## Background

We are a components maker with our own press, casting, moulding and winding lines, and we supply builders of small robot arms. A wrist axis needs a 100 W AC servo motor with a holding brake and a resolver, delivered with its power and signal cables. If power fails, the wrist must stay where it is. The drive, the resolver converter (7 V, 10 kHz) and the brake output are in the arm's controller.

## Goals

- 0.318 N m rated at 3,000 rpm, 0.95 N m peak, 5,000 rpm top speed.
- Hold at least 0.4 N m without power, with no more than 3° of free play at the braked shaft.
- Release the brake at 24 V ±10%, also at 100 °C.
- 20,000 h bearing life at rated speed, with 68 N across the shaft tip and 58 N along it, either way.
- Either cable can be changed without cutting wires or resetting the resolver.
- Works cost of 120 euros at 20,000 motors a year.

## Constraints

- Flange 60 mm square, four M5 screws on a 70 mm circle, register bore 46 H7.
- Shaft 12 h6, ending 14 mm in front of the flange face, with three M2.5 threads on a 7 mm circle.
- At most 90 mm behind the flange face, and 45 mm from the axis on the cable side, cables apart. Only the shaft may stand more than 10 mm in front of the flange face.
- At most 1.1 kg.
- Drive: 200 V class, 1 A rms rated, 3.2 A rms peak. Brake output: 0.3 A.
- Harness: six-way power plug at 4.14 mm pitch, eight-way signal plug at 3.0 mm pitch.
- Reducer grease in front, factory dust around, 0 to 40 °C.
- Insulation to IEC 60034-1.

The choice of processes and suppliers is open.

**Design reasoning**

**Fitting five functions into 90 mm**

1. **Order along the shaft.** From the flange back come the front bearing, motor, brake, rear bearing and resolver. The resolver is last, so its zero can be set from behind on a closed motor. The rear bearing sits in a boss that reaches 7.5 mm into the brake magnet. Placed end to end they would still fit, at 87.5 mm, but with a longer shaft and rear housing; nested, the motor is 80 mm long.

2. **A clamped steel band.** Sixteen square stator sheets form an 8 mm band between two housings. Four round sheets at each end enter the housings and centre them. A tube round a round stator would need another long machined bore and a shrink fit, which works against the cost aim. The M3 tie screws enter from behind, which keeps their heads out of the flange face.

3. **Aluminium housings.** The two weigh about 0.17 kg. Cast iron would add 0.17 × (7.2/2.7 − 1) = 0.28 kg and take a motor of about 0.9 kg past 1.1 kg.

**Torque from 1 A**

4. **Twelve slots, ten poles.** Each tooth carries 124 turns, and four coils in series make a phase of 496. With an assumed 1 T in the gap, a 15 mm bore radius and a 12 mm stack, torque is 3/√2 × 2 × 0.933 × 496 × 1 × 0.015 × 0.012 × 1 A = 0.35 N m. Eight poles have a winding factor of 0.866 and give 0.33 N m, which leaves almost nothing for seal friction. At 5,000 rpm the induced line voltage is 0.167 × 524 × √3/√2 = 107 V, within the 200 V class.

5. **Rotor.** Ten NdFeB magnets are glued on a laminated core and wrapped in glass tape, with 0.4 mm of air outside. At top speed one pulls outward with 0.0015 kg × 0.0131 m × 524² = 5.4 N. Aluminium rings at both ends can be drilled for balance.

**Shaft loads and grease at the front**

6. **Bearings.** Their centres are 49.5 mm apart and the tip is 18 mm beyond the front one. The front reaction is 68 × 67.5/49.5 = 93 N, the rear 25 N. The front bearing also takes 58 N plus 24 N of preload. A 6001 then lasts about (5,100/208)³ million turns, or 80,000 h. A thin 6801 would last about 6,000 h. The front bearing is held both ways; the rear 6900 floats on a wave washer, because aluminium grows more than steel.

7. **Steel pilot.** The 46 mm register and the bearing seat are turned in one chucking, in C45. An aluminium seat would open by 28 × 11.5×10⁻⁶ × 60 = 0.02 mm round the bearing over 60 K. The pilot is pressed into the housing with 0.06 mm of interference. A 4 mm wide lip seal lets the collar end at 9 mm; a 7 mm seal, starting at the same 3.5 mm, would end at 10.5 mm. An O-ring seals the register.

**Holding without power**

8. **Spring-applied disc brake.** A permanent-magnet brake has no lash, but it needs a ring magnet and a coil that cancels it over the whole voltage range. With 3° allowed, a sliding disc costs less. Six springs give 42 N, so the torque is 2 × 0.35 × 42 × 0.01815 = 0.53 N m. The coil has 1,090 turns of 0.16 mm wire and 103 ohms: 24/103 = 0.23 A.

9. **Free play.** The disc's square is broached to 16.1 H9 over a 16 ± 0.05 hub. The flats end 4.5 mm from their middle, so nominal play is 2 × 0.05/4.5 rad = 1.3°, and 2.5° at the limits. Above 0.27 N m the armature also turns on its spacers, by 0.2/22.4 rad = 0.5°. Retaining compound takes up the lash of the hub's key.

**Wires, earth and a cable that can be changed**

10. **Low outlets.** Both cables leave along the motor's side, so the outlets end 40 mm from the axis. The connection board has a tongue that carries the phase header out into the power outlet. Keyed connectors inside let either cable come off.

11. **Insulation and earth.** Aramid liners run 2 mm past the core at each end. One spring pin joins all 24 stator sheets and another joins the band to both housings. The earth lug has its own screw.

**Making it at 20,000 a year**

- Housings: A380, die cast with draft and milled. From solid, about two thirds of the rear housing's block would become chips.
- Stator and rotor sheets: M400-50A, stamped 0.5 mm thick and bonded.
- Shaft: 42CrMo4, turned, hardened under the seal and ground.
- Cover, outlet, cap and insulators: PBT-GF30 V0, injection moulded with draft. Brake bobbin: PA6, moulded.
- Magnet body and brake hub: pressed and sintered, so grooves and square come from the die.
- Armature and brake plate: DC01, blanked, ground and nickel plated. The armature's 0.025 mm of nickel is laid on chemically and is rich in phosphorus, hence non-magnetic: it is the residual gap that lets the armature drop.
- Friction disc: phenolic, hot pressed; its rim is faced, because its thickness sets the brake gap.
- Pilot, balance rings, brake spacers and tail disc: turned from bar. Clamp ring: stamped. Brake springs: coiled. Connection board: etched FR4. Gasket and label: die cut.
- Bought: bearings, resolver, magnets, wire, seals, retaining rings, pins, screws, connectors and cables.

**Assembly**

1. Fit balance rings, key and core on the shaft. Glue and wrap the magnets, balance, then add the brake hub.
2. Press the pilot into the front housing, add the bearing and its ring, and press this group on the shaft. Fit the shaft ring, seal and O-ring.
3. Stack, pin, line and wind the stator. Solder on its board and lower it over the rotor.
4. Build the brake on a mandrel that centres the disc. Fit it over the rear bearing in the rear housing and lead its plug out.
5. Offer up the rear group and turn the shaft until the hub enters the disc. This happens 10 mm short of home; the bearing's press starts at 6.2 mm. Tighten the tie screws crosswise.
6. Fit the resolver, set its zero and clamp it. Plug it in and close the cover.
7. Connect phases, earth and brake, close the outlet, and test.

For service, the power cable comes off after four outlet screws, two plugs and the earth screw. The signal cable comes off with the cover and cap open. The resolver stays clamped.

**Check against the brief**

- Rated torque and power: 0.35 N m calculated before seal friction; to be tested. Copper loss is 3 × 5.84 × 1² = 17.5 W at 20 °C, or about 24 W at 120 °C, and the wire carries 14 A/mm², so temperature decides the rating. The winding's temperature in 40 °C air and the warm magnets' flux must be worked out before release.
- Peak torque: to be tested. Without saturation it needs 0.95/0.35 = 2.7 A of the 3.2 A.
- Top speed: to be tested. The induced voltage leaves the drive a margin.
- Bearing life and shaft loads: fatigue life is met by calculation, about 80,000 h against 20,000 h at the front, the harder-loaded end. The bearings' grease may give out sooner; its life at their running temperature is still to be calculated. The shaft sees only 68 × 14/(π × 11.5³/32) = 6.4 MPa in its ring groove, little for 42CrMo4 even with the notch.
- Holding torque: 0.53 N m calculated, above 0.4 N m while friction stays over 0.4/(2 × 42 × 0.01815) = 0.26; to be tested.
- Free play: to be tested. The hub gives 2.5° at worst, and under load the armature adds 0.5°, so no margin is left for the tolerances of its notches and spacers. The hub's ±0.05 mm must be narrowed; ±0.03 mm would bring its share down to 2.2°.
- Brake release: to be tested. With 0.17 mm wire the estimate is 77 N at 100 °C and 21.6 V. At a given voltage the ampere-turns go with the wire's section, so 0.16 mm wire gives at least 77 × (0.16/0.17)⁴ = 60 N against the springs' 42 N. Iron and nickel count as about 0.14 mm of gap, so this is enough until the gap has worn from 0.2 to about 0.34 × √(60/42) − 0.14 = 0.27 mm; the thicker wire would allow 0.32 mm. How many stops from speed wear off that 0.07 mm is also to be tested.
- Brake current: met by calculation. At 26.4 V and 0 °C it is 26.4/(103 × 0.92) = 0.28 A, against 0.3 A. The coil needs 26.4/0.3 = 88 ohms at 0 °C, and so at least 88/0.92 = 96 ohms at 20 °C. In the same bobbin 0.17 mm wire gives only 82 ohms, and would take about 0.35 A at 0 °C.
- Flange, register, shaft and plugs: met, with a 60 mm square, four 5.8 mm holes for M5 on 70 mm, a 46 h7 register, a 12 h6 shaft ending at 14 mm with three M2.5 threads on 7 mm, and six ways at 4.14 mm and eight at 3.0 mm.
- Space: met, with 80 of 90 mm behind the flange face, 40 of 45 mm to the cable side and 9 of 10 mm in front.
- Mass: about 0.9 kg estimated; to be weighed.
- Grease and dust: to be tested. The plugs are unsealed: unless the buyer confirms that they lie in a closed part of the arm, they need a sealed enclosure.
- IEC 60034-1: to be tested.
- Cable change: met, as both cables end in plugs and a screwed earth lug, and the resolver's clamp stays shut.
- Cost: not costed; parts and labour must be added up against the 120 euros before tooling is ordered. Castings, stampings, sintered parts, the clamped band and the disc brake serve it.

Two further weak spots stay open. The winding has no temperature sensor and relies on the controller's overload limit; the buyer has yet to say whether that limit can be set for this winding, and if not, a sensor must be added. The brake gap cannot be adjusted for wear; I must ask how many stops from speed the arm will make, and if 0.07 mm doesn't cover them, the disc's lining must change.

design.py (build123d, millimetres) builds the pieces and their assembly, and ends with product, the parts list, where each made piece names the folder of its shop programs. Its other words: bodies: what moves as one, the first standing still; joins: how the copies of a body hold; joints: a tree, each at 0 in the pose drawn; after: joints that move first; stops: copies that meet at the end of a range; springs: their two ends; cables: drawn only; order: each copy with the way it comes from, and how far; show: about six seconds of the product at work; part_of: the larger machine; in_place: wound, tied or threaded where it sits; yearly: how many are made in a year; spec: the ratings, loads, sizes and flows of such a product; drives: what moves each axis. Part 1 of 3:

FILE: design.py
"""100 W AC servo motor, 60 mm frame, with holding brake and resolver."""

from math import cos, hypot, pi, radians, sin, tan

from build123d import *


# ---- Frame
FRAME = 60
COVER_H, REAR_L, BAND_L, FRONT_L = 19, 32, 8, 21
Z_REAR = COVER_H
Z_BAND = Z_REAR + REAR_L
Z_FRONT = Z_BAND + BAND_L
Z_FLANGE = Z_FRONT + FRONT_L
RELIEF, RELIEF_R, EAR_R = 20.3, 4.5, 2  # corner reliefs for the heads of the M5 fixing screws
DRAFT, CORE_DRAFT, MOULD_DRAFT = 0.6, 1.8, 1
SHUT_OFF = 4  # lean of an opening's flanks, where the mould's halves shut on each other
STOCK, SIDE_STOCK = 0.5, 0.8  # on the machined faces of the castings
CAST_R, LEAD_IN = 0.8, 0.3
PITCH = {2: 0.4, 2.5: 0.45, 3: 0.5, 4: 0.7}  # ISO metric coarse
CLEAR = {2: 2.4, 2.5: 2.9, 3: 3.4, 4: 4.5}

# ---- Front housing
FLANGE_T, FLANGE_D, FLANGE_R = 5.5, 80, 1
FLANGE_CHAMFER = 0.3  # breaks the edge of the milled face
BOLT_CIRCLE, BOLT_HOLE = 70, 5.8  # standard 60 mm servo flange, for M5
JACK_AT, JACK_THREAD, JACK_DRILL = (26.3, 16.8), 7, 9.5  # four M4 holes, set as a pinwheel
FRONT_ROOM_D, FRONT_WALL, HUB_D, HUB_L = 55.4, 3.5, 40, 9.5
RIB_T, RIB_H = 2, 4
SEAT_D, SEAT_L = 56, 2.2  # centres each housing on the stator
TIE_AT, TIE_L, TIE_THREAD, TIE_DRILL = (17.2, 26.8), 20, 7, 8.5
TIE_WASHER_T = 1
TONGUE_NOTCH = (11.2, 11)  # open toward the stator, for the tongue of the connection board
DOWEL_D, DOWEL_L, DOWEL_AT, DOWEL_DRILL = 2, 14, (27, -15.5), 4  # a spring pin clocks the stator to both housings and earths it

# ---- Rear housing
POCKET_AT, POCKET_L, POCKET_R = (14.2, 23.8), 27, 2.5
REAR_ROOM_D, FLOOR_T, BRAKE_SEAT_D = 53, 3.5, 50.6
BOSS_D, BOSS_PLAY, BOSS_H, LIP_D, LIP_Z = 25, 0.06, 11, 17, 3
SPIGOT_D, SPIGOT_BORE, SPIGOT_H, FACED_D = 54.2, 50.6, 2, 50
Z_BRAKE_HOLE, BRAKE_HOLE_D = 43, 6.5  # its bush lets the brake's plug through
BRAKE_PIN_L, BRAKE_PIN_ANGLE, BRAKE_PIN_HOLE, BRAKE_PIN_DRILL = 6, 180, 2.1, 3.2  # a spring pin clocks the brake
EARTH_AT, EARTH_TURN = (-6, 46.8), 120  # on the cable side, seen from outside
COVER_SCREW_AT, COVER_THREAD, COVER_DRILL = (27, 17.2), 6, 7.5

# ---- Pilot
PILOT_D, PILOT_H, PILOT_CHAMFER = 46, 6, 0.7  # h7
COLLAR_D, COLLAR_H = 24, 9
CORD, GROOVE_D, GROOVE_W, GROOVE_Z = 1.5, 43.5, 2, 3.4
GROOVE_CHAMFER = 0.2  # the groove's edges cut neither the O-ring nor a hand
SLEEVE_D, SLEEVE_L, SLEEVE_PRESS = 34, 11, 0.06
KNURL_L = 3  # a straight knurl under the head holds the pilot when the housing is hot; it is drawn plain
SEAT_CLOSING = 0.02  # the press fit closes the bearing's seat by so much
SEAL_D, SEAL_W, SEAL_Z, SEAL_STOP_D = 20, 4, 3.5, 19.2  # lip seal 12 x 20 x 4; the shaft's DIN 471 ring needs 19 to pass the stop
RING_ROOM_D, RING_ROOM_H = 24, 2.5
BORE_RING_T, BORE_GROOVE_D, BORE_GROOVE_W = 1.2, 29.4, 1.3  # DIN 472
UNDERCUT_W, UNDERCUT_H = 1, 0.25  # at the shaft's shoulders, and where the pilot's sleeve meets its head

# ---- Bearings, both with clearance C3: bore, outside, width, inner ring's outside (ISO 15)
FRONT_BEARING, REAR_BEARING = (12, 28, 8, 17.1), (10, 22, 6, 13.8)
WAVE_GAP, WAVE_T, WAVE_SIZE = 1, 0.2, (15.8, 21.8)
WAVE_PRELOAD = 0.3  # the washer is 1.7 high when free, and gives 24 N as fitted
SHIM_T, SHIM_SIZE = 0.5, (16, 21.9)  # picked in steps of 0.1 for the measured stack, which keeps the preload within 2 N
Z_FRONT_BEARING = Z_FLANGE - FRONT_BEARING[2]
Z_REAR_BEARING = Z_REAR + LIP_Z + SHIM_T + WAVE_GAP

# ---- Stator: 12 slots
SLOTS, TOOTH_0 = 12, 15
SHEET_T, END_SHEETS = 0.5, 4  # stator and rotor are stacked to height, within half a sheet
BAND_SHEETS = round(BAND_L / SHEET_T)
STACK_L = BAND_L + 2 * END_SHEETS * SHEET_T
Z_STACK = Z_BAND - END_SHEETS * SHEET_T
STATOR_BORE, END_SHEET_D = 30, SEAT_D - 0.02
CORE_PIN_D, CORE_PIN_AT, CORE_PIN_ANGLE = 1.5, 26.4, -15  # a spring pin bites the bare edge of all 24 sheets, and bonds them for earth
TOOTH_W, SHOE_X, YOKE_X, SLOT_MOUTH, SLOT_R = 4.2, 16, 23.2, 2, 0.3
LINER_T, LINER_BORE, WEDGE_T, WINDING_PLAY = 0.2, 30.2, 0.25, 0.05
INSULATOR_D, INSULATOR_BORE, INSULATOR_T, GUARD_H, GUARD_W = 51.2, 30.4, 2, 4, (5.6, 8.6)
LINER_L = STACK_L + 2 * INSULATOR_T  # it runs on through both insulators: 2.2 of creepage from wire to iron at each end
PEG_D, PEG_L, PEG_HOLE, PEG_AT, PEG_ANGLES = 1.5, 1.5, 1.7, 24, (0, 150, 210)  # uneven, so that an insulator fits one way only
BOARD_PEG_AT, BOARD_PEG_L = (24.4, 2.9), 1.2  # on the first tooth; it clocks the board
PIN_D, PIN_SEAT, PIN_L, PIN_DEPTH, PIN_AT = 1, 1.1, 6, 3.5, 24
WRAP_NOTCH = (2.6, 1)  # room on each pin for the coil's end
WIRE_D, COIL_GAP = 0.3, 0.7  # two gaps make the lane for the winding needle
COIL_CORE = (TOOTH_W + 2 * (LINER_T + WINDING_PLAY), LINER_L)
COIL_ENDS = (SHOE_X + LINER_T + WEDGE_T + WINDING_PLAY, YOKE_X - LINER_T - 2 * WINDING_PLAY)
BOARD_D, BOARD_BORE, BOARD_T, PIN_HOLE, PAD_RING = 53, 36, 1.6, 1.2, 0.2  # its pads stay over 2.4 off the housing
TONGUE_W, TONGUE_END, TONGUE_R = 9.2, 37.4, 1  # it carries the phase header out into the power outlet
Z_BOARD = Z_STACK + STACK_L + INSULATOR_T + GUARD_H

# ---- Rotor: 10 poles
POLES, AIR_GAP, WRAP_T = 10, 0.4, 0.2
MAGNET_D = STATOR_BORE - 2 * (AIR_GAP + WRAP_T)
MAGNET_W, MAGNET_X, MAGNET_PLAY, CORE_D = 6.8, 11.8, 0.1, 25.8
MAGNET_L = STACK_L - 0.4  # it fits between the balance rings on the shortest stack
CORE_BORE, RING_D, RING_T = 14.1, 28, 3
KEY_W, KEY_L, KEY_SINK, KEY_RISE = 3, 8, 1.8, 1.4  # a DIN 6885 key, smaller than that standard gives these seats

# ---- Brake
BRAKE_D, BRAKE_H, BRAKE_GAP = 50, 12.6, 0.2
POLE_BORE, BOSS_ROOM_L = 21, BOSS_H - FLOOR_T + 0.6  # the inner pole reaches in over the bearing's boss
COIL_GROOVE, COIL_DEPTH, POTTING, LEAD_SLOT_W = (29.6, 40), 10.5, 0.15, 4.7
BOBBIN_T, BOBBIN_PLAY, BOBBIN_DRAFT, BOBBIN_L, TAPE_T = 0.6, 0.05, 0.1, COIL_DEPTH - 0.2, 0.15
BOBBIN_D, BARREL_D = COIL_GROOVE[1] - 2 * POTTING, COIL_GROOVE[0] + 2 * (BOBBIN_PLAY + BOBBIN_DRAFT + BOBBIN_T)
BOBBIN_CHEEK = BOBBIN_T + BOBBIN_DRAFT / 2
LEAD_LUG, LEAD_HOLES, LEAD_HOLE_D = (4.3, 24), [(0.9, 22.4), (-0.9, 22.4)], 1  # the bobbin's lug holds both leads
BRAKE_CIRCLE, BRAKE_SCREW_0 = 44.8, 30
SPRINGS, SPRING_D, SPRING_WIRE, SPRING_COILS, SPRING_FREE = 6, 2.5, 0.4, 10, 9.7
SPRING_POCKET_D, SPRING_POCKET_L = 2.7, 7
SPRING_L = SPRING_POCKET_L + BRAKE_GAP
ARMATURE_T, DISC_T, PLATE_T, NOTCH_R, NOTCH_PLAY = 2.3, 2.2, 1.3, 1.3, 0.3
NICKEL = 0.025  # non-magnetic, on the armature and within its thickness: the residual gap that lets the brake drop
DISC_D, LINING_BORE, LINING_H = 39.6, 33, 0.2  # only the raised rim rubs
SQUARE, SQUARE_R, SQUARE_PLAY = 16, 3.5, 0.1  # the disc's square is broached H9, so that it floats on the sintered hub
BRAKE_HUB_L, HUB_NOSE, KEYWAY_R = 12.7, 0.8, 0.3
SPACER_D, SPACER_BORE = 4.5, 2.7
SPACER_L = BRAKE_GAP + ARMATURE_T + DISC_T
Z_BRAKE = Z_REAR + FLOOR_T
Z_POLES = Z_BRAKE + BRAKE_H
Z_ARMATURE = Z_POLES + BRAKE_GAP
Z_PLATE = Z_POLES + SPACER_L
Z_BRAKE_HUB = Z_REAR_BEARING + REAR_BEARING[2] + 0.3  # the bearing's inner ring keeps the hub captive

# ---- Resolver, size 15
RESOLVER_D, RESOLVER_BODY_D, RESOLVER_L, RESOLVER_BORE, RESOLVER_RIM = 37, 35, 16, 20.6, 1.6
RECESS_L, RESOLVER_ROTOR_D, RESOLVER_ROTOR_L, Z_RESOLVER_ROTOR = 1.5, 20, 14, 6
CLAMP_D, CLAMP_BORE, CLAMP_T, CLAMP_CIRCLE, CLAMP_EAR_R, CLAMP_0 = 39.9, 35.3, 1.5, 43.2, 3, 90
LEADS_ANGLE, Z_LEADS, CLAMP_GAP = 150, 7, 5  # the clamp ring is open where it passes the leads
Z_CLAMP = Z_REAR + RECESS_L - RESOLVER_RIM - CLAMP_T
TAIL_DISC_D, TAIL_DISC_T, TAIL_SINK_D = 12, 3, 9  # countersunk for ISO 10642 M4

# ---- Shaft
SHAFT_D, TIP, TIP_CHAMFER, SHAFT_TURN = 12, 14, 0.6, 50
END_CIRCLE, END_THREAD, END_DRILL, CENTRE_HOLE = 7, 5.5, 7, 2.8  # three M2.5 holes
Z_TAIL, TAIL_CENTRE, TAIL_THREAD, TAIL_DRILL = 6.5, 5, 8.5, 11
TAIL_FLAT, TAIL_FLAT_L = 3.5, 9  # clocks the resolver's rotor to the magnets
CLIP_T, CLIP_GROOVE_D, CLIP_GROOVE_W = 1, 11.5, 1.1  # DIN 471
HUB_BORE, RING_BORE, TAIL_D, SHOULDER_D = 12, 14, 8, 16
SHAFT_L = Z_FLANGE + TIP - Z_TAIL
SHAFT_STEPS = [  # diameter with its fit, the height of the shoulder at which it ends, and the length of its lead-in
    (TAIL_D - 0.02, Z_RESOLVER_ROTOR + RESOLVER_ROTOR_L, LEAD_IN),
    (REAR_BEARING[0] + 0.004, Z_REAR_BEARING + REAR_BEARING[2], 3.3),  # k5; the press begins only when the hub is through the friction disc
    (HUB_BORE - 0.02, Z_BRAKE_HUB + BRAKE_HUB_L, LEAD_IN),
    (RING_BORE + 0.05, Z_STACK + STACK_L + RING_T, LEAD_IN),
]
FRONT_SEAT_D, OUTPUT_D = FRONT_BEARING[0] + 0.005, SHAFT_D - 0.01  # k5 and h6
KEYS = [(HUB_BORE, Z_BRAKE_HUB + 7.2), (RING_BORE, Z_STACK + STACK_L / 2)]  # seat and height

# ---- Cover, and the signal outlet on it (seen from outside: across, up)
COVER_D, COVER_DRAFT, COVER_BORE, COVER_FLOOR, COVER_EDGE_R = 59.4, 0.6, 54.4, 2, 1
COVER_FLANGE_T, COVER_INSET = 2.8, 0.15
COVER_RING_D, COVER_CORD, REBATE_D, REBATE_L = 54, 1, 56.9, 0.8
SHELL_T, SHELL_R = 1.6, 0.4  # wall and inside radius of both outlets
POD_W, POD_Z, POD_TOE, POD_SLANT, POD_Y, POD_DEPTH, CAP_H = 26, (2, 17.5), 3, 50, 34.5, 9.5, 5
POD_ROOM = [(10.4, 3.6), (2.2, 13.4), (-0.2, 11.4), (-5.6, 11.4), (-5.6, 15.9), (-11.4, 15.9), (-11.4, 8.4), (-6.6, 8.4), (-6.6, 3.6)]
POD_SCREWS, POD_PILOT, POD_PILOT_L, CAP_WELL_D, CAP_SEAT_T = [(-2.6, 14.2), (-9.6, 5.4)], 1.7, 5.5, 4.5, 1.7
POD_WINDOW_AT, POD_WINDOW = (-0.9, 6.6), (10.4, 4.6)  # the signal cable's inner socket passes through it
GLAND_ALONG, GLAND_NECK, GLAND_FLANGE, GLAND_LIP = 9.3, 5.8, 6.8, 1.2
GLAND_ANCHOR = (6.4, 9, 1.5)  # the inner flange, which takes a pull on the cable
CRADLE_AT, CRADLE_ANGLE, CRADLE_RIB = 22, 30, (1.1, 5, 5)  # two ribs on the floor hold that socket

# ---- Power outlet
OUTLET_W, OUTLET_L, OUTLET_H, OUTLET_R, Z_OUTLET = 27, 36, 9.2, 1.5, 36
WAIST_AT, WAIST_W, WAIST_DEPTH = 14, 6, 2.7
OUTLET_SCREW_X, OUTLET_SCREW_UP = 9.5, (4.5, 31.5)
WELL_D = (5.3, 5.5)  # at its floor and its mouth: a DIN 974 counterbore for ISO 4762 M2.5, with draft
OUTLET_ROOM = [(5.7, 1.6), (5.7, 6.4), (7.5, 8.2), (11.9, 8.2), (11.9, 10), (9.2, 12), (9.2, 16), (11.9, 18), (11.9, 27.8), (7.5, 27.8), (5.7, 29.6), (5.7, 34.4)]
GASKET_T, GASKET_FITTED, GASKET_HOLE = 1, 0.8, 5.5
GASKET_WINDOW = [(5.2, 3.2), (5.2, 5.9), (9, 9.7), (9, 16), (5.4, 19.6), (5.4, 34.2)]
STOP_D = 5.2  # feet that carry the screws' load past the gasket
BUSH_WALL, BUSH_L, BUSH_RIM, BUSH_RIM_T, BUSH_GRIP = 0.5, 4, 0.4, 0.6, 0.05
GROMMET_W, GROMMET_H, GROMMET_FLANGE, GROMMET_LIP, GROMMET_GRIP = 7.6, 7.5, 10.4, 1.2, 0.15
Y_OUTLET = FRAME / 2 + GASKET_FITTED
LUG_T, LUG_L, LUG_WALL, WASHER_T = 0.5, 8, 0.4, 0.4
LUG_BARREL_Z, LUG_BORE = 2, (1.6, 3)  # it is crimped on two leads of 0.5 mm2, one over the other

# ---- Inner connectors
HEADER, HEADER_WALL, HEADER_FLOOR, Y_HEADER = (9.8, 4.6, 8), 0.6, 1.5, 34.4
PHASE_PITCH, PHASE_PLUG_L, PHASE_CONTACT_D, PHASE_CONTACT_IN = 3, 5, 1.8, 2
POST_W, POST_TAIL, POST_STAGGER, PHASE_HOLE = 0.64, 2.5, 1.4, 1.1  # the staggered tails keep their pads 2.5 apart
LATCH_W, LATCH_T, LATCH_BARB, LATCH_AT = 3, 0.6, 0.6, 5.5
LINK_PITCH, LINK_T, LINK_SOCKET_L, LINK_NOSE_L, LINK_GRIP_L, LINK_CONTACT_IN = 1.25, 3.6, 7, 3, 1.2, 0.8  # wire-to-wire, for brake and resolver
LINK_WALL, LINK_CONTACT, LINK_BARB, LINK_BARB_W, LINK_BARB_Z = 0.55, (1.4, 0.9), 0.35, 1.2, (4.3, 5.6)
LINK_L = LINK_SOCKET_L + LINK_GRIP_L
BRAKE_LINK_AT, Z_BRAKE_LINK = (7.3, FRAME / 2 + GASKET_T + LINK_T / 2), 60.7

# ---- Label, cables and plugs
LABEL_W, LABEL_L, LABEL_T, LABEL_R, Z_LABEL = 20, 60, 0.1, 1, 47.5
POWER_D, SIGNAL_D, PHASE_D, FINE_D = 6, 4.3, 1.5, 0.8
DRAIN_D = 1.4  # the power screen's drain wire of 0.5 mm2, over its sleeve
POWER_PLUG, POWER_PITCH, POWER_SHROUD = (23, 9.6, 13.8), 4.14, 13.5
SIGNAL_PLUG, SIGNAL_PITCH, SIGNAL_RIB = (16.9, 6.9, 12.9), 3, (8.2, 1.4)
POWER_SLEEVE_L, POWER_JACKET_IN = 32, 15
SIGNAL_SLEEVE_L, SIGNAL_SLEEVE_KINK, SIGNAL_JACKET_IN = (20, 10.5), 22, 13

BASE = (Align.CENTER, Align.CENTER, Align.MIN)
TOP = (Align.CENTER, Align.CENTER, Align.MAX)
FLIP = (180, 0, 0)


# ---- Patterns and outlines that several pieces share

def polar(radius, angle):
    return radius * cos(radians(angle)), radius * sin(radians(angle))


def ring_of(diameter, count, first=0):
    return [polar(diameter / 2, first + 360 * k / count) for k in range(count)]


def corners(x, y):
    return [(x, y), (-x, y), (-x, -y), (x, -y)]


def side_plane(y, z=0):
    """The cable side, seen from outside: across and up."""
    return Plane((0, y, z), x_dir=(-1, 0, 0), z_dir=(0, 1, 0))


BOLT_HOLES = ring_of(BOLT_CIRCLE, 4, 45)
JACK_HOLES = [JACK_AT, (-JACK_AT[1], JACK_AT[0]), (-JACK_AT[0], -JACK_AT[1]), (JACK_AT[1], -JACK_AT[0])]
TIE_HOLES, COVER_HOLES = corners(*TIE_AT), corners(*COVER_SCREW_AT)
BRAKE_HOLES, SPRING_HOLES = ring_of(BRAKE_CIRCLE, 3, BRAKE_SCREW_0), ring_of(BRAKE_CIRCLE, SPRINGS)
CLAMP_HOLES, END_HOLES = ring_of(CLAMP_CIRCLE, 3, CLAMP_0), ring_of(END_CIRCLE, 3)
TEETH = [TOOTH_0 + 360 * k / SLOTS for k in range(SLOTS)]
PIN_HOLES, PEG_HOLES = ring_of(2 * PIN_AT, SLOTS, TOOTH_0), [polar(PEG_AT, TOOTH_0 + angle) for angle in PEG_ANGLES]
BOARD_PEG_HOLE = tuple(Vector(BOARD_PEG_AT).rotate(Axis.Z, TOOTH_0))[:2]
CORE_PIN_HOLE, BRAKE_PIN_AT = polar(CORE_PIN_AT, CORE_PIN_ANGLE), polar(BRAKE_CIRCLE / 2, BRAKE_PIN_ANGLE)
BAND_HOLES = [(CLEAR[3], TIE_HOLES), (DOWEL_D, [DOWEL_AT]), (CORE_PIN_D, [CORE_PIN_HOLE])]
END_SHEET_HOLES = [(PEG_HOLE, PEG_HOLES), (CORE_PIN_D, [CORE_PIN_HOLE])]
PHASE_WAYS = [(-PHASE_PITCH, 1), (0, -1), (PHASE_PITCH, 1)]  # U, V, W across the header, and the side to which each tail is cranked
PHASE_PADS = [(-x, Y_HEADER + side * POST_STAGGER) for x, side in PHASE_WAYS]
OUTLET_HOLES = [(x, up) for up in OUTLET_SCREW_UP for x in (-OUTLET_SCREW_X, OUTLET_SCREW_X)]
GLAND_AT = (POD_W / 2 - polar(GLAND_ALONG, POD_SLANT)[0], POD_TOE + polar(GLAND_ALONG, POD_SLANT)[1])
GLAND_PLANE = Plane((*GLAND_AT, 0), x_dir=(0, 0, 1), z_dir=(*polar(1, 90 - POD_SLANT), 0))  # z leaves the slanted wall


def half_section(points):
    """A section for revolving about z, from (radius, height) pairs."""
    with BuildSketch(Plane.XZ) as section:
        Polygon(*points, align=None)
    return section.sketch


def tapered(outline, height, angle, at=Plane.XY):
    """A prism with draft: it narrows away from its outline, upward or downward."""
    prisms = []
    for face in outline.faces():
        with BuildPart() as prism:
            extrude(face, amount=height)
            draft([f for f in prism.faces() if abs(f.normal_at().Z) < 0.5], Plane.XY, angle if height > 0 else -angle)
        prisms.append(prism.solid())
    return at.location * Part(prisms)


def round_boss(d, height, angle, z):
    with BuildSketch() as outline:
        Circle(d / 2)
    return tapered(outline.sketch, height, angle, Plane.XY.offset(z))


def bored(d, depth, lead_in=LEAD_IN):
    """A seat under z = 0, with its lead-in."""
    with BuildPart() as seat:
        revolve(half_section([(0, 0), (d / 2 + lead_in, 0), (d / 2, -lead_in), (d / 2, -depth), (0, -depth)]), Axis.Z)
    return seat.part


def drilled_hole(d, depth):
    """A blind hole under z = 0, with its countersink and the drill's point."""
    with BuildPart() as hole:
        revolve(half_section([(0, 0), (d / 2 + 0.2, 0), (d / 2, -0.2), (d / 2, -depth), (0, -depth - d / 2 / tan(radians(70)))]), Axis.Z)
    return hole.part


def tapped(d, thread, drilled):
    """A blind tapped hole under z = 0, with its countersink and the drill's point."""
    core = (d - PITCH[d]) / 2
    with BuildPart() as hole:
        revolve(half_section([(0, 0), (d / 2 + 0.1, 0), (d / 2, -0.1), (d / 2, -thread), (core, -thread), (core, -drilled),
                              (0, -drilled - core / tan(radians(70)))]), Axis.Z)
    return hole.part


def frame_outline(inset=0, pockets=False, side_stock=0):
    """The square with its corner reliefs, and with the pockets of the tie screws if asked for."""
    half, relief = FRAME / 2 - inset, RELIEF - inset
    with BuildSketch() as outline:
        with Locations((0, side_stock / 2)):
            Rectangle(2 * half, 2 * half + side_stock)
        with Locations(*corners(relief + 10, relief + 10)):
            RectangleRounded(20, 20, RELIEF_R + inset, mode=Mode.SUBTRACT)
        if pockets:
            with Locations(*corners(POCKET_AT[0] - inset + 10, POCKET_AT[1] - inset + 10)):
                RectangleRounded(20, 20, POCKET_R + inset, mode=Mode.SUBTRACT)
        ears = [v for v in outline.vertices() if abs(v.X) > half - 0.01]
        cheeks = [v for v in outline.vertices() if abs(v.Y) > half - 0.01]
        steps = [v for v in outline.vertices() if pockets and abs(abs(v.Y) - POCKET_AT[1] + inset) < 0.01 and abs(v.X) > relief - 0.01]
        fillet(ears + cheeks + steps, EAR_R - inset)
    return outline.sketch


def beside_tooth(x, y):
    """A point along and across a tooth, as seen from the slot next to it."""
    turn = radians(180 / SLOTS)
    return x * cos(turn) + y * sin(turn), y * cos(turn) - x * sin(turn)


def slot_outline(inset=0):
    """The slot that lies on +x, with its mouth open to the bore."""
    turn, mouth = radians(180 / SLOTS), SLOT_MOUTH / 2 - inset
    flank, shoe, yoke = TOOTH_W / 2 + inset, SHOE_X + inset, YOKE_X - inset
    half = [(STATOR_BORE / 2 - 1, -mouth), ((shoe - mouth * sin(turn)) / cos(turn), -mouth), beside_tooth(shoe, flank), beside_tooth(yoke, flank)]
    with BuildSketch() as slot:
        Polygon(*half, (yoke / cos(turn), 0), *[(x, -y) for x, y in reversed(half)], align=None)
        fillet([v for v in slot.vertices() if abs(v.Y) > mouth + 0.01], SLOT_R)
    return slot.sketch


def notched_disc(angles):
    """A brake plate's outline, with round-bottomed notches in its rim."""
    with BuildSketch() as disc:
        Circle(BRAKE_D / 2)
        for angle in angles:
            with Locations(polar(BRAKE_CIRCLE / 2 - NOTCH_PLAY + 5, angle)):
                SlotCenterToCenter(10, LEAD_SLOT_W, rotation=angle, mode=Mode.SUBTRACT)
        fillet([v for v in disc.vertices() if hypot(v.X, v.Y) > BRAKE_D / 2 - 0.01 and abs(v.Y) > 0.01], NOTCH_R)
    return disc.sketch


def pod_outline():
    run = (POD_Z[1] - POD_TOE) / tan(radians(POD_SLANT))
    with BuildSketch() as outline:
        Polygon((-POD_W / 2, POD_Z[0]), (POD_W / 2, POD_Z[0]), (POD_W / 2, POD_TOE), (POD_W / 2 - run, POD_Z[1]), (-POD_W / 2, POD_Z[1]), align=None)
        fillet([v for v in outline.vertices() if v.X < POD_W / 2 - 0.01], OUTLET_R)
    return outline.sketch


def rounded_polygon(points):
    with BuildSketch() as room:
        Polygon(*points, align=None)
        fillet(room.vertices(), CAST_R)
    return room.sketch


def both_sides(half):
    return [*half, *[(-x, y) for x, y in reversed(half)]]


def outlet_outline():
    half, flank, root = OUTLET_W / 2, WAIST_W / 2, WAIST_W / 2 - WAIST_DEPTH * 0.7
    with BuildSketch() as outline:
        Polygon(*both_sides([(half, 0), (half, WAIST_AT - flank), (half - WAIST_DEPTH, WAIST_AT - root), (half - WAIST_DEPTH, WAIST_AT + root),
                             (half, WAIST_AT + flank), (half, OUTLET_L)]), align=None)
        fillet(outline.vertices(), OUTLET_R)
    return outline.sketch


def arch(width, height):
    """A round-topped opening that stands on y = 0, with flanks that spread toward its foot."""
    half, rise = polar(width / 2, SHUT_OFF)
    spring = height - width / 2 + rise
    foot = half + spring * tan(radians(SHUT_OFF))
    with BuildSketch() as opening:
        with BuildLine():
            Polyline((-half, spring), (-foot, 0), (foot, 0), (half, spring))
            ThreePointArc((half, spring), (0, height), (-half, spring))
        make_face()
    return opening.sketch


# ---- Housings

def flange_outline(side_stock=0):
    """The square with its clipped corners."""
    with BuildSketch() as outline:
        with Locations((0, side_stock / 2)):
            Rectangle(FRAME, FRAME + side_stock)
        Circle(FLANGE_D / 2, mode=Mode.INTERSECT)
        fillet(outline.vertices(), FLANGE_R)
    return outline.sketch


def front_casting():
    top, ceiling = FRONT_L + STOCK, FRONT_L - FRONT_WALL
    with BuildSketch() as ribs:
        with PolarLocations((HUB_D + FRONT_ROOM_D) / 4, 4, 45):
            Rectangle((FRONT_ROOM_D - HUB_D) / 2 + 3, RIB_T + 0.5)
    with BuildPart() as room:
        add(round_boss(FRONT_ROOM_D, ceiling + STOCK, CORE_DRAFT, -STOCK))
        add(round_boss(HUB_D, FRONT_WALL - HUB_L, 2 * CORE_DRAFT, ceiling), mode=Mode.SUBTRACT)
        add(tapered(ribs.sketch, -RIB_H, 2 * CORE_DRAFT, Plane.XY.offset(ceiling)), mode=Mode.SUBTRACT)
        fillet([e for e in room.edges() if e.bounding_box().min.Z > ceiling - RIB_H - 0.01 and e.is_interior is False], CAST_R)
    with BuildSketch() as gap:
        with Locations((0, FRAME / 2)):
            Rectangle(TONGUE_NOTCH[0], 10)
    with BuildPart() as notch:
        add(tapered(gap.sketch, TONGUE_NOTCH[1] + STOCK, CORE_DRAFT, Plane.XY.offset(-STOCK)))
        fillet(notch.faces().sort_by(Axis.Z)[-1].edges().filter_by(Axis.Y), CAST_R)
    with BuildPart() as casting:
        add(tapered(frame_outline(side_stock=SIDE_STOCK), -top - STOCK, DRAFT, Plane.XY.offset(top)))
        add(tapered(flange_outline(SIDE_STOCK), -FLANGE_T - STOCK, DRAFT, Plane.XY.offset(top)))
        add(room.part, mode=Mode.SUBTRACT)
        add(notch.part, mode=Mode.SUBTRACT)
        add(round_boss(SLEEVE_D - 0.6, HUB_L + STOCK, CORE_DRAFT, FRONT_L - HUB_L), mode=Mode.SUBTRACT)
    return casting.part


def make_front_housing():
    with BuildPart() as housing:
        add(front_casting())
        Box(FLANGE_D, FLANGE_D, FRONT_L, align=BASE, mode=Mode.INTERSECT)
        split(bisect_by=side_plane(FRAME / 2), keep=Keep.BOTTOM)
        chamfer(housing.faces().sort_by(Axis.Z)[-1].outer_wire().edges(), FLANGE_CHAMFER)
        with Locations((0, 0, FRONT_L)):
            add(bored(SLEEVE_D, HUB_L, STOCK), mode=Mode.SUBTRACT)
            with Locations(*BOLT_HOLES):
                add(bored(BOLT_HOLE, FLANGE_T, 0.2), mode=Mode.SUBTRACT)
            with Locations(*JACK_HOLES):
                add(tapped(4, JACK_THREAD, JACK_DRILL), mode=Mode.SUBTRACT)
        add(bored(SEAT_D, SEAT_L), rotation=FLIP, mode=Mode.SUBTRACT)
        with Locations(*TIE_HOLES):
            add(tapped(3, TIE_THREAD, TIE_DRILL), rotation=FLIP, mode=Mode.SUBTRACT)
        with Locations(DOWEL_AT):
            add(drilled_hole(DOWEL_D, DOWEL_DRILL), rotation=FLIP, mode=Mode.SUBTRACT)
        with BuildSketch(side_plane(FRAME / 2, -Z_FRONT)):
            with Locations(*[(x, Z_OUTLET + up) for x, up in OUTLET_HOLES[2:]]):
                Circle(2.5 / 2)
        extrude(amount=-6, mode=Mode.SUBTRACT)
    return housing.part


def rear_casting():
    top, floor, seat, lip = REAR_L + STOCK, FLOOR_T + STOCK, REAR_BEARING[1] / 2 - STOCK, LIP_D / 2 - STOCK
    with BuildPart() as room:
        add(round_boss(REAR_ROOM_D, floor - top, CORE_DRAFT, top))
        add(round_boss(BOSS_D + 2 * STOCK + 0.4, BOSS_H - floor, 2 * CORE_DRAFT, floor), mode=Mode.SUBTRACT)
        fillet(room.faces().sort_by(Axis.Z)[0].edges(), CAST_R)
    with BuildPart() as casting:
        add(tapered(frame_outline(side_stock=SIDE_STOCK), POCKET_L - top, DRAFT, Plane.XY.offset(top)))
        add(tapered(frame_outline(pockets=True, side_stock=SIDE_STOCK), -top, DRAFT, Plane.XY.offset(top)))
        revolve(half_section([(0, 0), (0, -STOCK), (SPIGOT_BORE / 2, -STOCK), (SPIGOT_BORE / 2 + 0.2, -SPIGOT_H), (SPIGOT_D / 2 - 0.4, -SPIGOT_H),
                              (SPIGOT_D / 2 - 0.05, 0.6 - SPIGOT_H), (SPIGOT_D / 2, 0)]), Axis.Z)
        add(room.part, mode=Mode.SUBTRACT)
        revolve(half_section([(0, BOSS_H), (seat + 0.2, BOSS_H), (seat - 0.2, LIP_Z + 2 * STOCK), (seat - 0.7, LIP_Z + STOCK), (lip + 0.2, LIP_Z + STOCK),
                              (lip, RECESS_L - STOCK), (RESOLVER_D / 2 - STOCK - 0.2, RECESS_L - STOCK), (RESOLVER_D / 2 - STOCK, -STOCK), (0, -STOCK)]),
                Axis.Z, mode=Mode.SUBTRACT)
    return casting.part


def make_rear_housing():
    boss = (BOSS_D - BOSS_PLAY) / 2
    with BuildPart() as housing:
        add(rear_casting())
        split(bisect_by=Plane.XY.offset(REAR_L), keep=Keep.BOTTOM)
        split(bisect_by=side_plane(FRAME / 2), keep=Keep.BOTTOM)
        with Locations((0, 0, REAR_L)):
            add(bored(SEAT_D, SEAT_L), mode=Mode.SUBTRACT)
            with Locations(*TIE_HOLES):
                Hole(CLEAR[3] / 2, REAR_L - POCKET_L)
            with Locations(DOWEL_AT):
                add(drilled_hole(DOWEL_D, DOWEL_DRILL), mode=Mode.SUBTRACT)
        revolve(half_section([(boss, FLOOR_T), (BRAKE_SEAT_D / 2, FLOOR_T), (BRAKE_SEAT_D / 2, BOSS_H), (boss, BOSS_H)]), Axis.Z, mode=Mode.SUBTRACT)
        with Locations((0, 0, BOSS_H)):
            add(bored(REAR_BEARING[1], BOSS_H - LIP_Z), mode=Mode.SUBTRACT)
            Hole(LIP_D / 2)
        Cylinder(FACED_D / 2, STOCK, align=TOP, mode=Mode.SUBTRACT)
        add(bored(RESOLVER_D, RECESS_L), rotation=FLIP, mode=Mode.SUBTRACT)
        with BuildSketch():
            with Locations(*BRAKE_HOLES):
                Circle(CLEAR[2.5] / 2)
            with Locations(*CLAMP_HOLES):
                Circle(2.5 / 2)
            with Locations(BRAKE_PIN_AT):
                Circle(DOWEL_D / 2)
        extrude(amount=FLOOR_T, mode=Mode.SUBTRACT)
        with Locations(*COVER_HOLES):
            add(tapped(2, COVER_THREAD, COVER_DRILL), rotation=FLIP, mode=Mode.SUBTRACT)
        with BuildSketch(side_plane(FRAME / 2, -Z_REAR)):
            with Locations((0, Z_BRAKE_HOLE)):
                Circle(BRAKE_HOLE_D / 2)
            with Locations(EARTH_AT, *[(x, Z_OUTLET + up) for x, up in OUTLET_HOLES[:2]]):
                Circle(2.5 / 2)
        extrude(amount=-7, mode=Mode.SUBTRACT)
    return housing.part


def make_pilot():
    sleeve, head, collar = (SLEEVE_D + SLEEVE_PRESS) / 2, (PILOT_D - 0.02) / 2, COLLAR_D / 2
    seat, seal, c = (FRONT_BEARING[1] + SEAT_CLOSING) / 2, SEAL_D / 2, LEAD_IN
    with BuildPart() as pilot:
        revolve(half_section([
            (seat + STOCK, -SLEEVE_L), (sleeve - c, -SLEEVE_L), (sleeve, 1 - SLEEVE_L), (sleeve, 0), (head - c, 0), (head, c),
            (head, PILOT_H - PILOT_CHAMFER), (head - PILOT_CHAMFER, PILOT_H), (collar, PILOT_H), (collar, COLLAR_H - c), (collar - c, COLLAR_H),
            (seal + c, COLLAR_H), (seal, COLLAR_H - 0.8), (seal, SEAL_Z), (SEAL_STOP_D / 2, SEAL_Z), (SEAL_STOP_D / 2, RING_ROOM_H),
            (RING_ROOM_D / 2, RING_ROOM_H), (RING_ROOM_D / 2, 0), (seat, 0), (seat, STOCK - SLEEVE_L)]), Axis.Z)
        with BuildSketch(Plane.XZ):
            with Locations((GROOVE_D / 2, GROOVE_Z)):
                Rectangle(2, GROOVE_W, align=(Align.MIN, Align.CENTER))
            with Locations((sleeve - UNDERCUT_H, 0)):
                Rectangle(1, UNDERCUT_W, align=(Align.MIN, Align.MAX))
            with Locations((BORE_GROOVE_D / 2, -FRONT_BEARING[2] - BORE_RING_T)):
                Rectangle(2, BORE_GROOVE_W, align=(Align.MAX, Align.MIN))
        revolve(axis=Axis.Z, mode=Mode.SUBTRACT)
        rims = pilot.edges().filter_by(GeomType.CIRCLE).group_by(SortBy.RADIUS)[-1]
        chamfer(rims.sort_by(Axis.Z)[1:-1], GROOVE_CHAMFER)
    return pilot.part


def cover_room():
    with BuildPart() as room:
        add(round_boss(COVER_BORE, COVER_FLOOR - COVER_H, MOULD_DRAFT, COVER_H))
        fillet(room.edges().sort_by(Axis.Z)[0], COVER_EDGE_R)
        with Locations((0, 0, COVER_H)):
            Cylinder(REBATE_D / 2, REBATE_L, align=TOP)
    return room.part


def make_cover():
    with BuildPart() as pod:
        add(tapered(pod_outline(), -POD_DEPTH, -MOULD_DRAFT, side_plane(POD_Y)))
        add(tapered(rounded_polygon(POD_ROOM), -POD_DEPTH, MOULD_DRAFT, side_plane(POD_Y)), mode=Mode.SUBTRACT)
    with BuildSketch() as window:
        with Locations(POD_WINDOW_AT):
            RectangleRounded(POD_WINDOW[0] + 0.3, POD_WINDOW[1] + 0.3, CAST_R)
    with BuildSketch() as cradle:
        with PolarLocations(CRADLE_AT, 1, CRADLE_ANGLE), GridLocations(LINK_T + CRADLE_RIB[0] + 0.1, 0, 2, 1):
            Rectangle(*CRADLE_RIB[:2])
    with BuildPart() as cover:
        add(round_boss(COVER_D, -COVER_H, COVER_DRAFT, COVER_H))
        fillet(cover.edges().sort_by(Axis.Z)[0], COVER_EDGE_R)
        add(tapered(frame_outline(COVER_INSET, pockets=True), -COVER_FLANGE_T, MOULD_DRAFT, Plane.XY.offset(COVER_H)))
        add(pod.part)
        add(cover_room(), mode=Mode.SUBTRACT)
        add(tapered(cradle.sketch, CRADLE_RIB[2], MOULD_DRAFT, Plane.XY.offset(COVER_FLOOR)))
        add(tapered(window.sketch, 1 - POD_DEPTH, MOULD_DRAFT, side_plane(POD_Y)), mode=Mode.SUBTRACT)
        with Locations((0, 0, COVER_H)), Locations(*COVER_HOLES):
            Hole(CLEAR[2] / 2, COVER_FLANGE_T)
        with Locations(side_plane(POD_Y)):
            with Locations(*POD_SCREWS):
                Hole(POD_PILOT / 2, POD_PILOT_L)
            with Locations(GLAND_PLANE):
                Cylinder(GLAND_NECK / 2, 3 * SHELL_T, mode=Mode.SUBTRACT)
    return cover.part


def cap_room():
    with BuildPart() as room:
        add(tapered(rounded_polygon(POD_ROOM), CAP_H - SHELL_T + 0.1, MOULD_DRAFT))
        fillet(room.faces().sort_by(Axis.Z)[-1].edges(), SHELL_R)
        with Locations(GLAND_PLANE):
            Cylinder(GLAND_NECK / 2, 3 * SHELL_T)
    return room.part


def make_signal_cap():
    with BuildPart() as cap:
        add(tapered(pod_outline(), CAP_H, MOULD_DRAFT))
        chamfer(cap.faces().sort_by(Axis.Z)[-1].edges(), LEAD_IN)
        add(cap_room(), mode=Mode.SUBTRACT)
        with Locations((0, 0, CAP_H)), Locations(*POD_SCREWS):
            Cone(CAP_WELL_D / 2, CAP_WELL_D / 2 + 0.1, CAP_H - CAP_SEAT_T, align=TOP, mode=Mode.SUBTRACT)
            Hole(CLEAR[2] / 2, CAP_H)
    return cap.part


def outlet_room():
    with BuildPart() as room:
        add(tapered(rounded_polygon(both_sides(OUTLET_ROOM)), OUTLET_H - SHELL_T, MOULD_DRAFT))
        fillet(room.faces().sort_by(Axis.Z)[-1].edges(), SHELL_R)
        extrude(Plane.XZ * arch(GROMMET_W, GROMMET_H), amount=SHELL_T + 0.5, both=True)
    return room.part


def make_power_outlet():
    with BuildPart() as outlet:
        add(tapered(outlet_outline(), OUTLET_H, MOULD_DRAFT))
        chamfer(outlet.faces().sort_by(Axis.Z)[-1].edges(), 2 * LEAD_IN)
        add(outlet_room(), mode=Mode.SUBTRACT)
        with Locations(*OUTLET_HOLES):
            Cone(STOP_D / 2 - 0.05, STOP_D / 2, GASKET_FITTED, align=TOP)
        with Locations((0, 0, OUTLET_H)), Locations(*OUTLET_HOLES):
            Cone(WELL_D[0] / 2, WELL_D[1] / 2, OUTLET_H - SHELL_T, align=TOP, mode=Mode.SUBTRACT)
            Hole(CLEAR[2.5] / 2, OUTLET_H + GASKET_FITTED)
    return outlet.part


def make_outlet_gasket():
    with BuildPart() as gasket:
        with BuildSketch():
            add(outlet_outline())
            add(rounded_polygon(both_sides(GASKET_WINDOW)), mode=Mode.SUBTRACT)
            with Locations(*OUTLET_HOLES):
                Circle(GASKET_HOLE / 2, mode=Mode.SUBTRACT)
        extrude(amount=GASKET_T)
    return gasket.part


def make_label():
    with BuildPart() as label:
        with BuildSketch():
            RectangleRounded(LABEL_W, LABEL_L, LABEL_R)
        extrude(amount=LABEL_T)
    return label.part


# ---- Stator

def lamination(outline, holes):
    with BuildPart() as sheet:
        with BuildSketch():
            add(outline)
            Circle(STATOR_BORE / 2, mode=Mode.SUBTRACT)
            with PolarLocations(0, SLOTS, TOOTH_0 + 180 / SLOTS):
                add(slot_outline(), mode=Mode.SUBTRACT)
            for d, places in holes:
                with Locations(*places):
                    Circle(d / 2, mode=Mode.SUBTRACT)
        extrude(amount=SHEET_T)
    return sheet.part


def make_stator_lamination():
    return lamination(frame_outline(), BAND_HOLES)


def make_end_lamination():
    with BuildSketch() as outline:
        Circle(END_SHEET_D / 2)
    return lamination(outline.sketch, END_SHEET_HOLES)


def make_slot_liner():
    """Its lips cover the tips of the teeth, down to the bore."""
    with BuildPart() as liner:
        with BuildSketch():
            add(slot_outline())
            add(slot_outline(LINER_T), mode=Mode.SUBTRACT)
            Circle(LINER_BORE / 2, mode=Mode.SUBTRACT)
        extrude(amount=LINER_L)
    return liner.part


def make_slot_wedge():
    """A creased strip that shuts the slot behind the liner's lips: 2.6 of creepage from the wire to the tooth's tip."""
    front, back, flank = SHOE_X + LINER_T, SHOE_X + LINER_T + WEDGE_T, TOOTH_W / 2 + LINER_T + SLOT_R
    half = [beside_tooth(front, flank), beside_tooth(back, flank)]
    with BuildPart() as wedge:
        with BuildSketch():
            Polygon((front / cos(pi / SLOTS), 0), *half, (back / cos(pi / SLOTS), 0), *[(x, -y) for x, y in reversed(half)], align=None)
        extrude(amount=LINER_L)
    return wedge.part


def make_insulator():
    with BuildSketch() as guards:  # the walls that keep one coil on its tooth
        with Locations((SHOE_X - 0.02, 0)):
            Rectangle(3, GUARD_W[0], align=(Align.MAX, Align.CENTER))
        with Locations((YOKE_X + 0.02, 0)):
            Rectangle(4, GUARD_W[1], align=(Align.MIN, Align.CENTER))
        with Locations((COIL_ENDS[0] - 0.02, 0)):  # over the tooth itself both walls reach to the coil
            Rectangle(2, TOOTH_W - 0.1, align=(Align.MAX, Align.CENTER))
        with Locations((COIL_ENDS[1] + 0.02, 0)):
            Rectangle(2, TOOTH_W - 0.1, align=(Align.MIN, Align.CENTER))
        Circle(INSULATOR_D / 2, mode=Mode.INTERSECT)
        Circle(INSULATOR_BORE / 2, mode=Mode.SUBTRACT)
    guard = tapered(guards.sketch, GUARD_H, DRAFT)
    with BuildSketch() as notch:
        with Locations((PIN_AT, 0)):
            Rectangle(4, WRAP_NOTCH[0])
    with BuildPart() as insulator:
        with BuildSketch():
            Circle(INSULATOR_D / 2)
            Circle(INSULATOR_BORE / 2, mode=Mode.SUBTRACT)
            with PolarLocations(0, SLOTS, 180 / SLOTS):
                add(slot_outline(), mode=Mode.SUBTRACT)
        extrude(amount=INSULATOR_T)
        with Locations((0, 0, INSULATOR_T)), PolarLocations(0, SLOTS):
            add(guard)
        with Locations(*[polar(PEG_AT, angle) for angle in PEG_ANGLES]):
            Cone(PEG_D / 2 - 0.1, PEG_D / 2, PEG_L, align=TOP)
        with Locations((*BOARD_PEG_AT, INSULATOR_T + GUARD_H)):
            Cone(PEG_D / 2, PEG_D / 2 - 0.1, BOARD_PEG_L, align=BASE)
        with Locations((0, 0, INSULATOR_T + GUARD_H)), PolarLocations(PIN_AT, SLOTS):
            Hole(PIN_SEAT / 2, PIN_DEPTH)
        with Locations((0, 0, INSULATOR_T + GUARD_H)), PolarLocations(0, SLOTS):
            add(tapered(notch.sketch, -WRAP_NOTCH[1], 5 * MOULD_DRAFT), mode=Mode.SUBTRACT)
    return insulator.part


def coil_build(x):
    """How thick the winding is at that distance from the axis."""
    return x * tan(pi / SLOTS) - COIL_GAP - COIL_CORE[0] / 2


def make_coil():
    # It lies along +x. Its 124 turns are drawn as the room that they fill
    width, length = COIL_CORE
    with BuildPart() as coil:
        for x in COIL_ENDS:
            build = coil_build(x)
            with BuildSketch(Plane.YZ.offset(x)):
                RectangleRounded(width + 2 * build, length + 2 * build, build)
        loft(ruled=True)
        Box(2 * YOKE_X, width, length, mode=Mode.SUBTRACT)
    return coil.part


def make_terminal_pin():
    with BuildPart() as pin:
        Cylinder(PIN_D / 2, PIN_L, align=BASE)
        chamfer(pin.edges().filter_by(GeomType.CIRCLE), 0.15)
    return pin.part


def board_outline():
    with BuildSketch() as outline:
        Circle(BOARD_D / 2)
        Rectangle(TONGUE_W, TONGUE_END, align=(Align.CENTER, Align.MIN))
        fillet([v for v in outline.vertices() if v.Y > BOARD_BORE / 2], TONGUE_R)
    return outline.sketch


def make_connection_board():
    with BuildPart() as board:
        with BuildSketch():
            add(board_outline())
            Circle(BOARD_BORE / 2, mode=Mode.SUBTRACT)
            with Locations(BOARD_PEG_HOLE):
                Circle(PEG_HOLE / 2, mode=Mode.SUBTRACT)
            with Locations(*PIN_HOLES):
                Circle(PIN_HOLE / 2, mode=Mode.SUBTRACT)
            with Locations(*PHASE_PADS):
                Circle(PHASE_HOLE / 2, mode=Mode.SUBTRACT)
        extrude(amount=BOARD_T)
    return board.part


# ---- Rotor

def shaft_undercuts():
    """Diameter at the bottom, lower edge and width of each groove, measured from the tail."""
    grooves = [(d - 2 * UNDERCUT_H, z - UNDERCUT_W, UNDERCUT_W) for d, z, lead in SHAFT_STEPS]
    grooves += [(FRONT_SEAT_D - 2 * UNDERCUT_H, Z_FRONT_BEARING, UNDERCUT_W), (CLIP_GROOVE_D, Z_FLANGE + CLIP_T - CLIP_GROOVE_W, CLIP_GROOVE_W)]
    return [(d, z - Z_TAIL, width) for d, z, width in grooves]


def make_shaft():
    points, start = [(0, TAIL_CENTRE / 2 / tan(radians(30))), (TAIL_CENTRE / 2, 0)], 0
    for d, end, lead in [*SHAFT_STEPS, (SHOULDER_D, Z_FRONT_BEARING, LEAD_IN)]:
        points += [(d / 2 - LEAD_IN, start), (d / 2, start + lead), (d / 2, end - Z_TAIL)]
        start = end - Z_TAIL
    clip = Z_FLANGE + CLIP_T / 2 - Z_TAIL
    points += [(FRONT_SEAT_D / 2, start), (FRONT_SEAT_D / 2, clip), (OUTPUT_D / 2, clip), (OUTPUT_D / 2, SHAFT_L - TIP_CHAMFER),
               (OUTPUT_D / 2 - TIP_CHAMFER, SHAFT_L), (CENTRE_HOLE / 2, SHAFT_L), (0, SHAFT_L - CENTRE_HOLE / 2 / tan(radians(30)))]
    with BuildPart() as shaft:
        revolve(half_section(points), Axis.Z)
        with BuildSketch(Plane.XZ):
            for d, z, width in shaft_undercuts():
                with Locations((d / 2, z)):
                    Rectangle(1, width, align=(Align.MIN, Align.MIN))
        revolve(axis=Axis.Z, mode=Mode.SUBTRACT)
        for d, z in KEYS:
            with BuildSketch(Plane.YZ.offset(d / 2 - KEY_SINK)):
                with Locations((0, z - Z_TAIL)):
                    SlotOverall(KEY_L, KEY_W, rotation=90)
            extrude(amount=KEY_W, mode=Mode.SUBTRACT)
        with Locations((TAIL_FLAT, 0, 0)):
            Box(TAIL_D, TAIL_D, TAIL_FLAT_L, align=(Align.MIN, Align.CENTER, Align.MIN), mode=Mode.SUBTRACT)
        with Locations((0, 0, SHAFT_L)), Locations(*END_HOLES):
            add(tapped(2.5, END_THREAD, END_DRILL), mode=Mode.SUBTRACT)
        add(tapped(4, TAIL_THREAD, TAIL_DRILL), rotation=FLIP, mode=Mode.SUBTRACT)
    return shaft.part


def make_key():
    with BuildPart() as key:
        with BuildSketch(Plane.YZ):
            SlotOverall(KEY_L, KEY_W, rotation=90)
        extrude(amount=KEY_W)
    return key.part


def make_rotor_lamination():
    with BuildPart() as sheet:
        with BuildSketch():
            Circle(CORE_D / 2)
            with PolarLocations(MAGNET_X + 2, POLES):
                Rectangle(4, MAGNET_W + MAGNET_PLAY, mode=Mode.SUBTRACT)
            Circle(CORE_BORE / 2, mode=Mode.SUBTRACT)
            Rectangle(RING_BORE / 2 + KEY_RISE, KEY_W + 0.05, align=(Align.MIN, Align.CENTER), mode=Mode.SUBTRACT)
        extrude(amount=SHEET_T)
    return sheet.part


def make_magnet():
    with BuildPart() as magnet:
        with BuildSketch():
            with Locations((MAGNET_X, 0)):
                Rectangle(4, MAGNET_W, align=(Align.MIN, Align.CENTER))
            Circle(MAGNET_D / 2, mode=Mode.INTERSECT)
        extrude(amount=MAGNET_L)
    return magnet.part


def tube(outside, bore, length, edge=0):
    with BuildPart() as ring:
        with BuildSketch():
            Circle(outside / 2)
            Circle(bore / 2, mode=Mode.SUBTRACT)
        extrude(amount=length)
        if edge:
            chamfer(ring.edges().filter_by(GeomType.CIRCLE), edge)
    return ring.part


def make_magnet_wrap():
    return tube(MAGNET_D + 2 * WRAP_T, MAGNET_D, MAGNET_L)


def make_balance_ring():
    return tube(RING_D, RING_BORE, RING_T, LEAD_IN)

# ---- Brake

def brake_body_blank(bore, stock=0):
    with BuildPart() as blank:
        with Locations((0, 0, -stock)):
            add(tube(BRAKE_D, POLE_BORE, BRAKE_H + 2 * stock))
            Cylinder(bore / 2, BOSS_ROOM_L + stock, align=BASE, mode=Mode.SUBTRACT)
        with BuildSketch(Plane.XY.offset(BRAKE_H - COIL_DEPTH)):
            Circle(COIL_GROOVE[1] / 2)
            Rectangle(LEAD_SLOT_W, BRAKE_D, align=(Align.CENTER, Align.MIN))
            Circle(COIL_GROOVE[0] / 2, mode=Mode.SUBTRACT)
        extrude(amount=COIL_DEPTH + stock, mode=Mode.SUBTRACT)
    return blank.part


def make_brake_body():
    with BuildPart() as body:
        add(brake_body_blank(BOSS_D))
        add(bored(BOSS_D, 1, STOCK), rotation=FLIP, mode=Mode.SUBTRACT)
        with Locations((0, 0, BRAKE_H)):
            with Locations(*SPRING_HOLES):
                Hole(SPRING_POCKET_D / 2, SPRING_POCKET_L)
            with Locations(*BRAKE_HOLES):
                Hole(2.5 / 2)
        with Locations(BRAKE_PIN_AT):
            add(drilled_hole(BRAKE_PIN_HOLE, BRAKE_PIN_DRILL), rotation=FLIP, mode=Mode.SUBTRACT)
    return body.part


def make_brake_bobbin():
    bore, barrel, rim = COIL_GROOVE[0] / 2 + BOBBIN_PLAY, BARREL_D / 2, BOBBIN_D / 2
    with BuildSketch() as lug:
        Rectangle(*LEAD_LUG, align=(Align.CENTER, Align.MIN))
        fillet(lug.vertices().group_by(Axis.Y)[-1], CAST_R)
        Circle(barrel, mode=Mode.SUBTRACT)
        with Locations(*LEAD_HOLES):
            Circle(LEAD_HOLE_D / 2, mode=Mode.SUBTRACT)
    with BuildPart() as bobbin:
        revolve(half_section([(bore + BOBBIN_DRAFT + LEAD_IN, 0), (rim, 0), (rim, BOBBIN_T), (barrel, BOBBIN_CHEEK), (barrel, BOBBIN_L - BOBBIN_CHEEK),
                              (rim, BOBBIN_L - BOBBIN_T), (rim, BOBBIN_L), (bore, BOBBIN_L), (bore + BOBBIN_DRAFT, LEAD_IN)]), Axis.Z)
        extrude(Plane.XY.offset(BOBBIN_L) * lug.sketch, amount=-BOBBIN_T)
    return bobbin.part


def make_brake_coil():
    # Its 1090 turns of 0.16 mm wire, 103 ohms, fill 73% of the bobbin's window and are drawn as that window
    return tube(BOBBIN_D - 2 * TAPE_T, BARREL_D, BOBBIN_L - 2 * BOBBIN_CHEEK)


def make_coil_tape():
    """Covers the winding, and its soldered joints to the two leads."""
    return tube(BOBBIN_D, BOBBIN_D - 2 * TAPE_T, BOBBIN_L - 2 * BOBBIN_CHEEK)


def make_brake_spring():
    return tube(SPRING_D, SPRING_D - 2 * SPRING_WIRE, SPRING_L)


def make_armature():
    with BuildPart() as armature:
        extrude(notched_disc([90, *(BRAKE_SCREW_0 + 120 * k for k in range(3))]), amount=ARMATURE_T)
        Hole(POLE_BORE / 2)
    return armature.part


def make_brake_plate():
    with BuildPart() as plate:
        extrude(notched_disc([90]), amount=PLATE_T)
        Hole(POLE_BORE / 2)
        with Locations(*BRAKE_HOLES):
            Hole(CLEAR[2.5] / 2)
    return plate.part


def friction_disc_blank(stock, square_stock=0):
    rim, lining, low, high = DISC_D / 2, LINING_BORE / 2, LINING_H, DISC_T - LINING_H
    square = SQUARE + SQUARE_PLAY - 2 * square_stock
    with BuildPart() as disc:
        revolve(half_section([(0, low), (lining - low, low), (lining + stock, -stock), (rim, -stock), (rim, DISC_T + stock),
                              (lining + stock, DISC_T + stock), (lining - low, high), (0, high)]), Axis.Z)
        with BuildSketch():
            RectangleRounded(square, square, SQUARE_R - square_stock, rotation=45)
        extrude(amount=DISC_T, mode=Mode.SUBTRACT)
        mouths = [e for e in disc.edges() if e.length < SQUARE and hypot(e.center().X, e.center().Y) < SQUARE and e.bounding_box().size.Z < 0.01]
        chamfer(mouths, LEAD_IN + square_stock)
    return disc.part


def make_friction_disc():
    return friction_disc_blank(0)


def brake_hub_blank(bore):
    with BuildPart() as blank:
        with BuildSketch():
            RectangleRounded(SQUARE, SQUARE, SQUARE_R, rotation=45)
        extrude(amount=BRAKE_HUB_L)
        chamfer(blank.faces().sort_by(Axis.Z)[0].edges(), HUB_NOSE)
        with BuildSketch():
            Circle(bore / 2)
            RectangleRounded(HUB_BORE / 2 + KEY_RISE, KEY_W + 0.05, KEYWAY_R, align=(Align.MIN, Align.CENTER))
        extrude(amount=BRAKE_HUB_L, mode=Mode.SUBTRACT)
    return blank.part


def make_brake_hub():
    with BuildPart() as hub:
        add(brake_hub_blank(HUB_BORE))
        with Locations((0, 0, BRAKE_HUB_L)):
            add(bored(HUB_BORE, 1), mode=Mode.SUBTRACT)
    return hub.part


def make_brake_spacer():
    return tube(SPACER_D, SPACER_BORE, SPACER_L)


# ---- Resolver

def make_resolver_stator():
    with BuildPart() as stator:
        Cylinder(RESOLVER_BODY_D / 2, RESOLVER_L, align=TOP)
        Cylinder(RESOLVER_D / 2 - 0.02, RESOLVER_RIM, align=TOP)
        Hole(RESOLVER_BORE / 2)
        chamfer(stator.faces().sort_by(Axis.Z)[0].edges(), LEAD_IN)
    return stator.part


def make_resolver_rotor():
    with BuildPart() as rotor:
        add(tube(RESOLVER_ROTOR_D, TAIL_D, RESOLVER_ROTOR_L, 0.15))
        with Locations((TAIL_FLAT + 0.02, 0, 1)):  # the flat in its bore
            Box(1, TAIL_D / 2, TAIL_FLAT_L - 1, align=(Align.MIN, Align.CENTER, Align.MIN))
    return rotor.part


def make_tail_disc():
    with BuildPart() as disc:
        Cylinder(TAIL_DISC_D / 2, TAIL_DISC_T, align=BASE)
        chamfer(disc.edges().filter_by(GeomType.CIRCLE), LEAD_IN)
        with Locations((0, 0, TAIL_DISC_T)):
            CounterSinkHole(CLEAR[4] / 2, TAIL_SINK_D / 2, counter_sink_angle=90)
    return disc.part


def clamp_outline():
    with BuildSketch() as outline:
        Circle(CLAMP_D / 2)
        with Locations(*CLAMP_HOLES):
            Circle(CLAMP_EAR_R)
        fillet([v for v in outline.vertices() if abs(hypot(v.X, v.Y) - CLAMP_D / 2) < 0.01 and abs(v.Y) > 0.01], 1)
        Circle(CLAMP_BORE / 2, mode=Mode.SUBTRACT)
        with PolarLocations(CLAMP_BORE / 2, 1, LEADS_ANGLE):
            Rectangle(2 * CLAMP_GAP, CLAMP_GAP, mode=Mode.SUBTRACT)
        fillet(outline.vertices().sort_by_distance((*polar(CLAMP_BORE / 2, LEADS_ANGLE), 0))[:4], CAST_R)
    return outline.sketch


def make_clamp_ring():
    with BuildPart() as ring:
        extrude(clamp_outline(), amount=CLAMP_T)
        with Locations(*CLAMP_HOLES):
            Hole(CLEAR[2.5] / 2)
    return ring.part


# ---- Standard parts

def screw(d, length, head_d, head_h, crown, socket=0):
    """The head stands on z = 0; a hexagon socket, or else a cross recess."""
    with BuildPart() as part:
        Cylinder(head_d / 2, head_h, align=BASE)
        fillet(part.edges().sort_by(Axis.Z)[-1], crown)
        Cylinder(d / 2, length, align=TOP)
        chamfer(part.edges().sort_by(Axis.Z)[0], 0.12 * d)
        with BuildSketch(Plane.XY.offset(head_h)):
            if socket:
                RegularPolygon(socket / 2, 6, major_radius=False)
            else:
                Rectangle(head_d / 2, d / 5)
                Rectangle(d / 5, head_d / 2)
        extrude(amount=-0.55 * head_h, mode=Mode.SUBTRACT)
    return part.part


def make_tie_screw():
    return screw(3, TIE_L, 5.6, 2.4, 1.2)


def make_cover_screw():
    return screw(2, 8, 4, 1.6, 0.8)


def make_earth_screw():
    return screw(2.5, 5, 5, 2.1, 1)


def make_cap_screw():
    return screw(2.2, 6.5, 4.2, 1.8, 0.8)


def make_plate_screw():
    return screw(2.5, 12, 4.7, 1.4, 1.1, 1.5)


def make_brake_screw():
    return screw(2.5, 8, 4.5, 2.5, 0.2, 2)


def make_clamp_screw():
    return screw(2.5, 5, 4.5, 2.5, 0.2, 2)


def make_outlet_screw():
    return screw(2.5, 6, 4.5, 2.5, 0.2, 2)
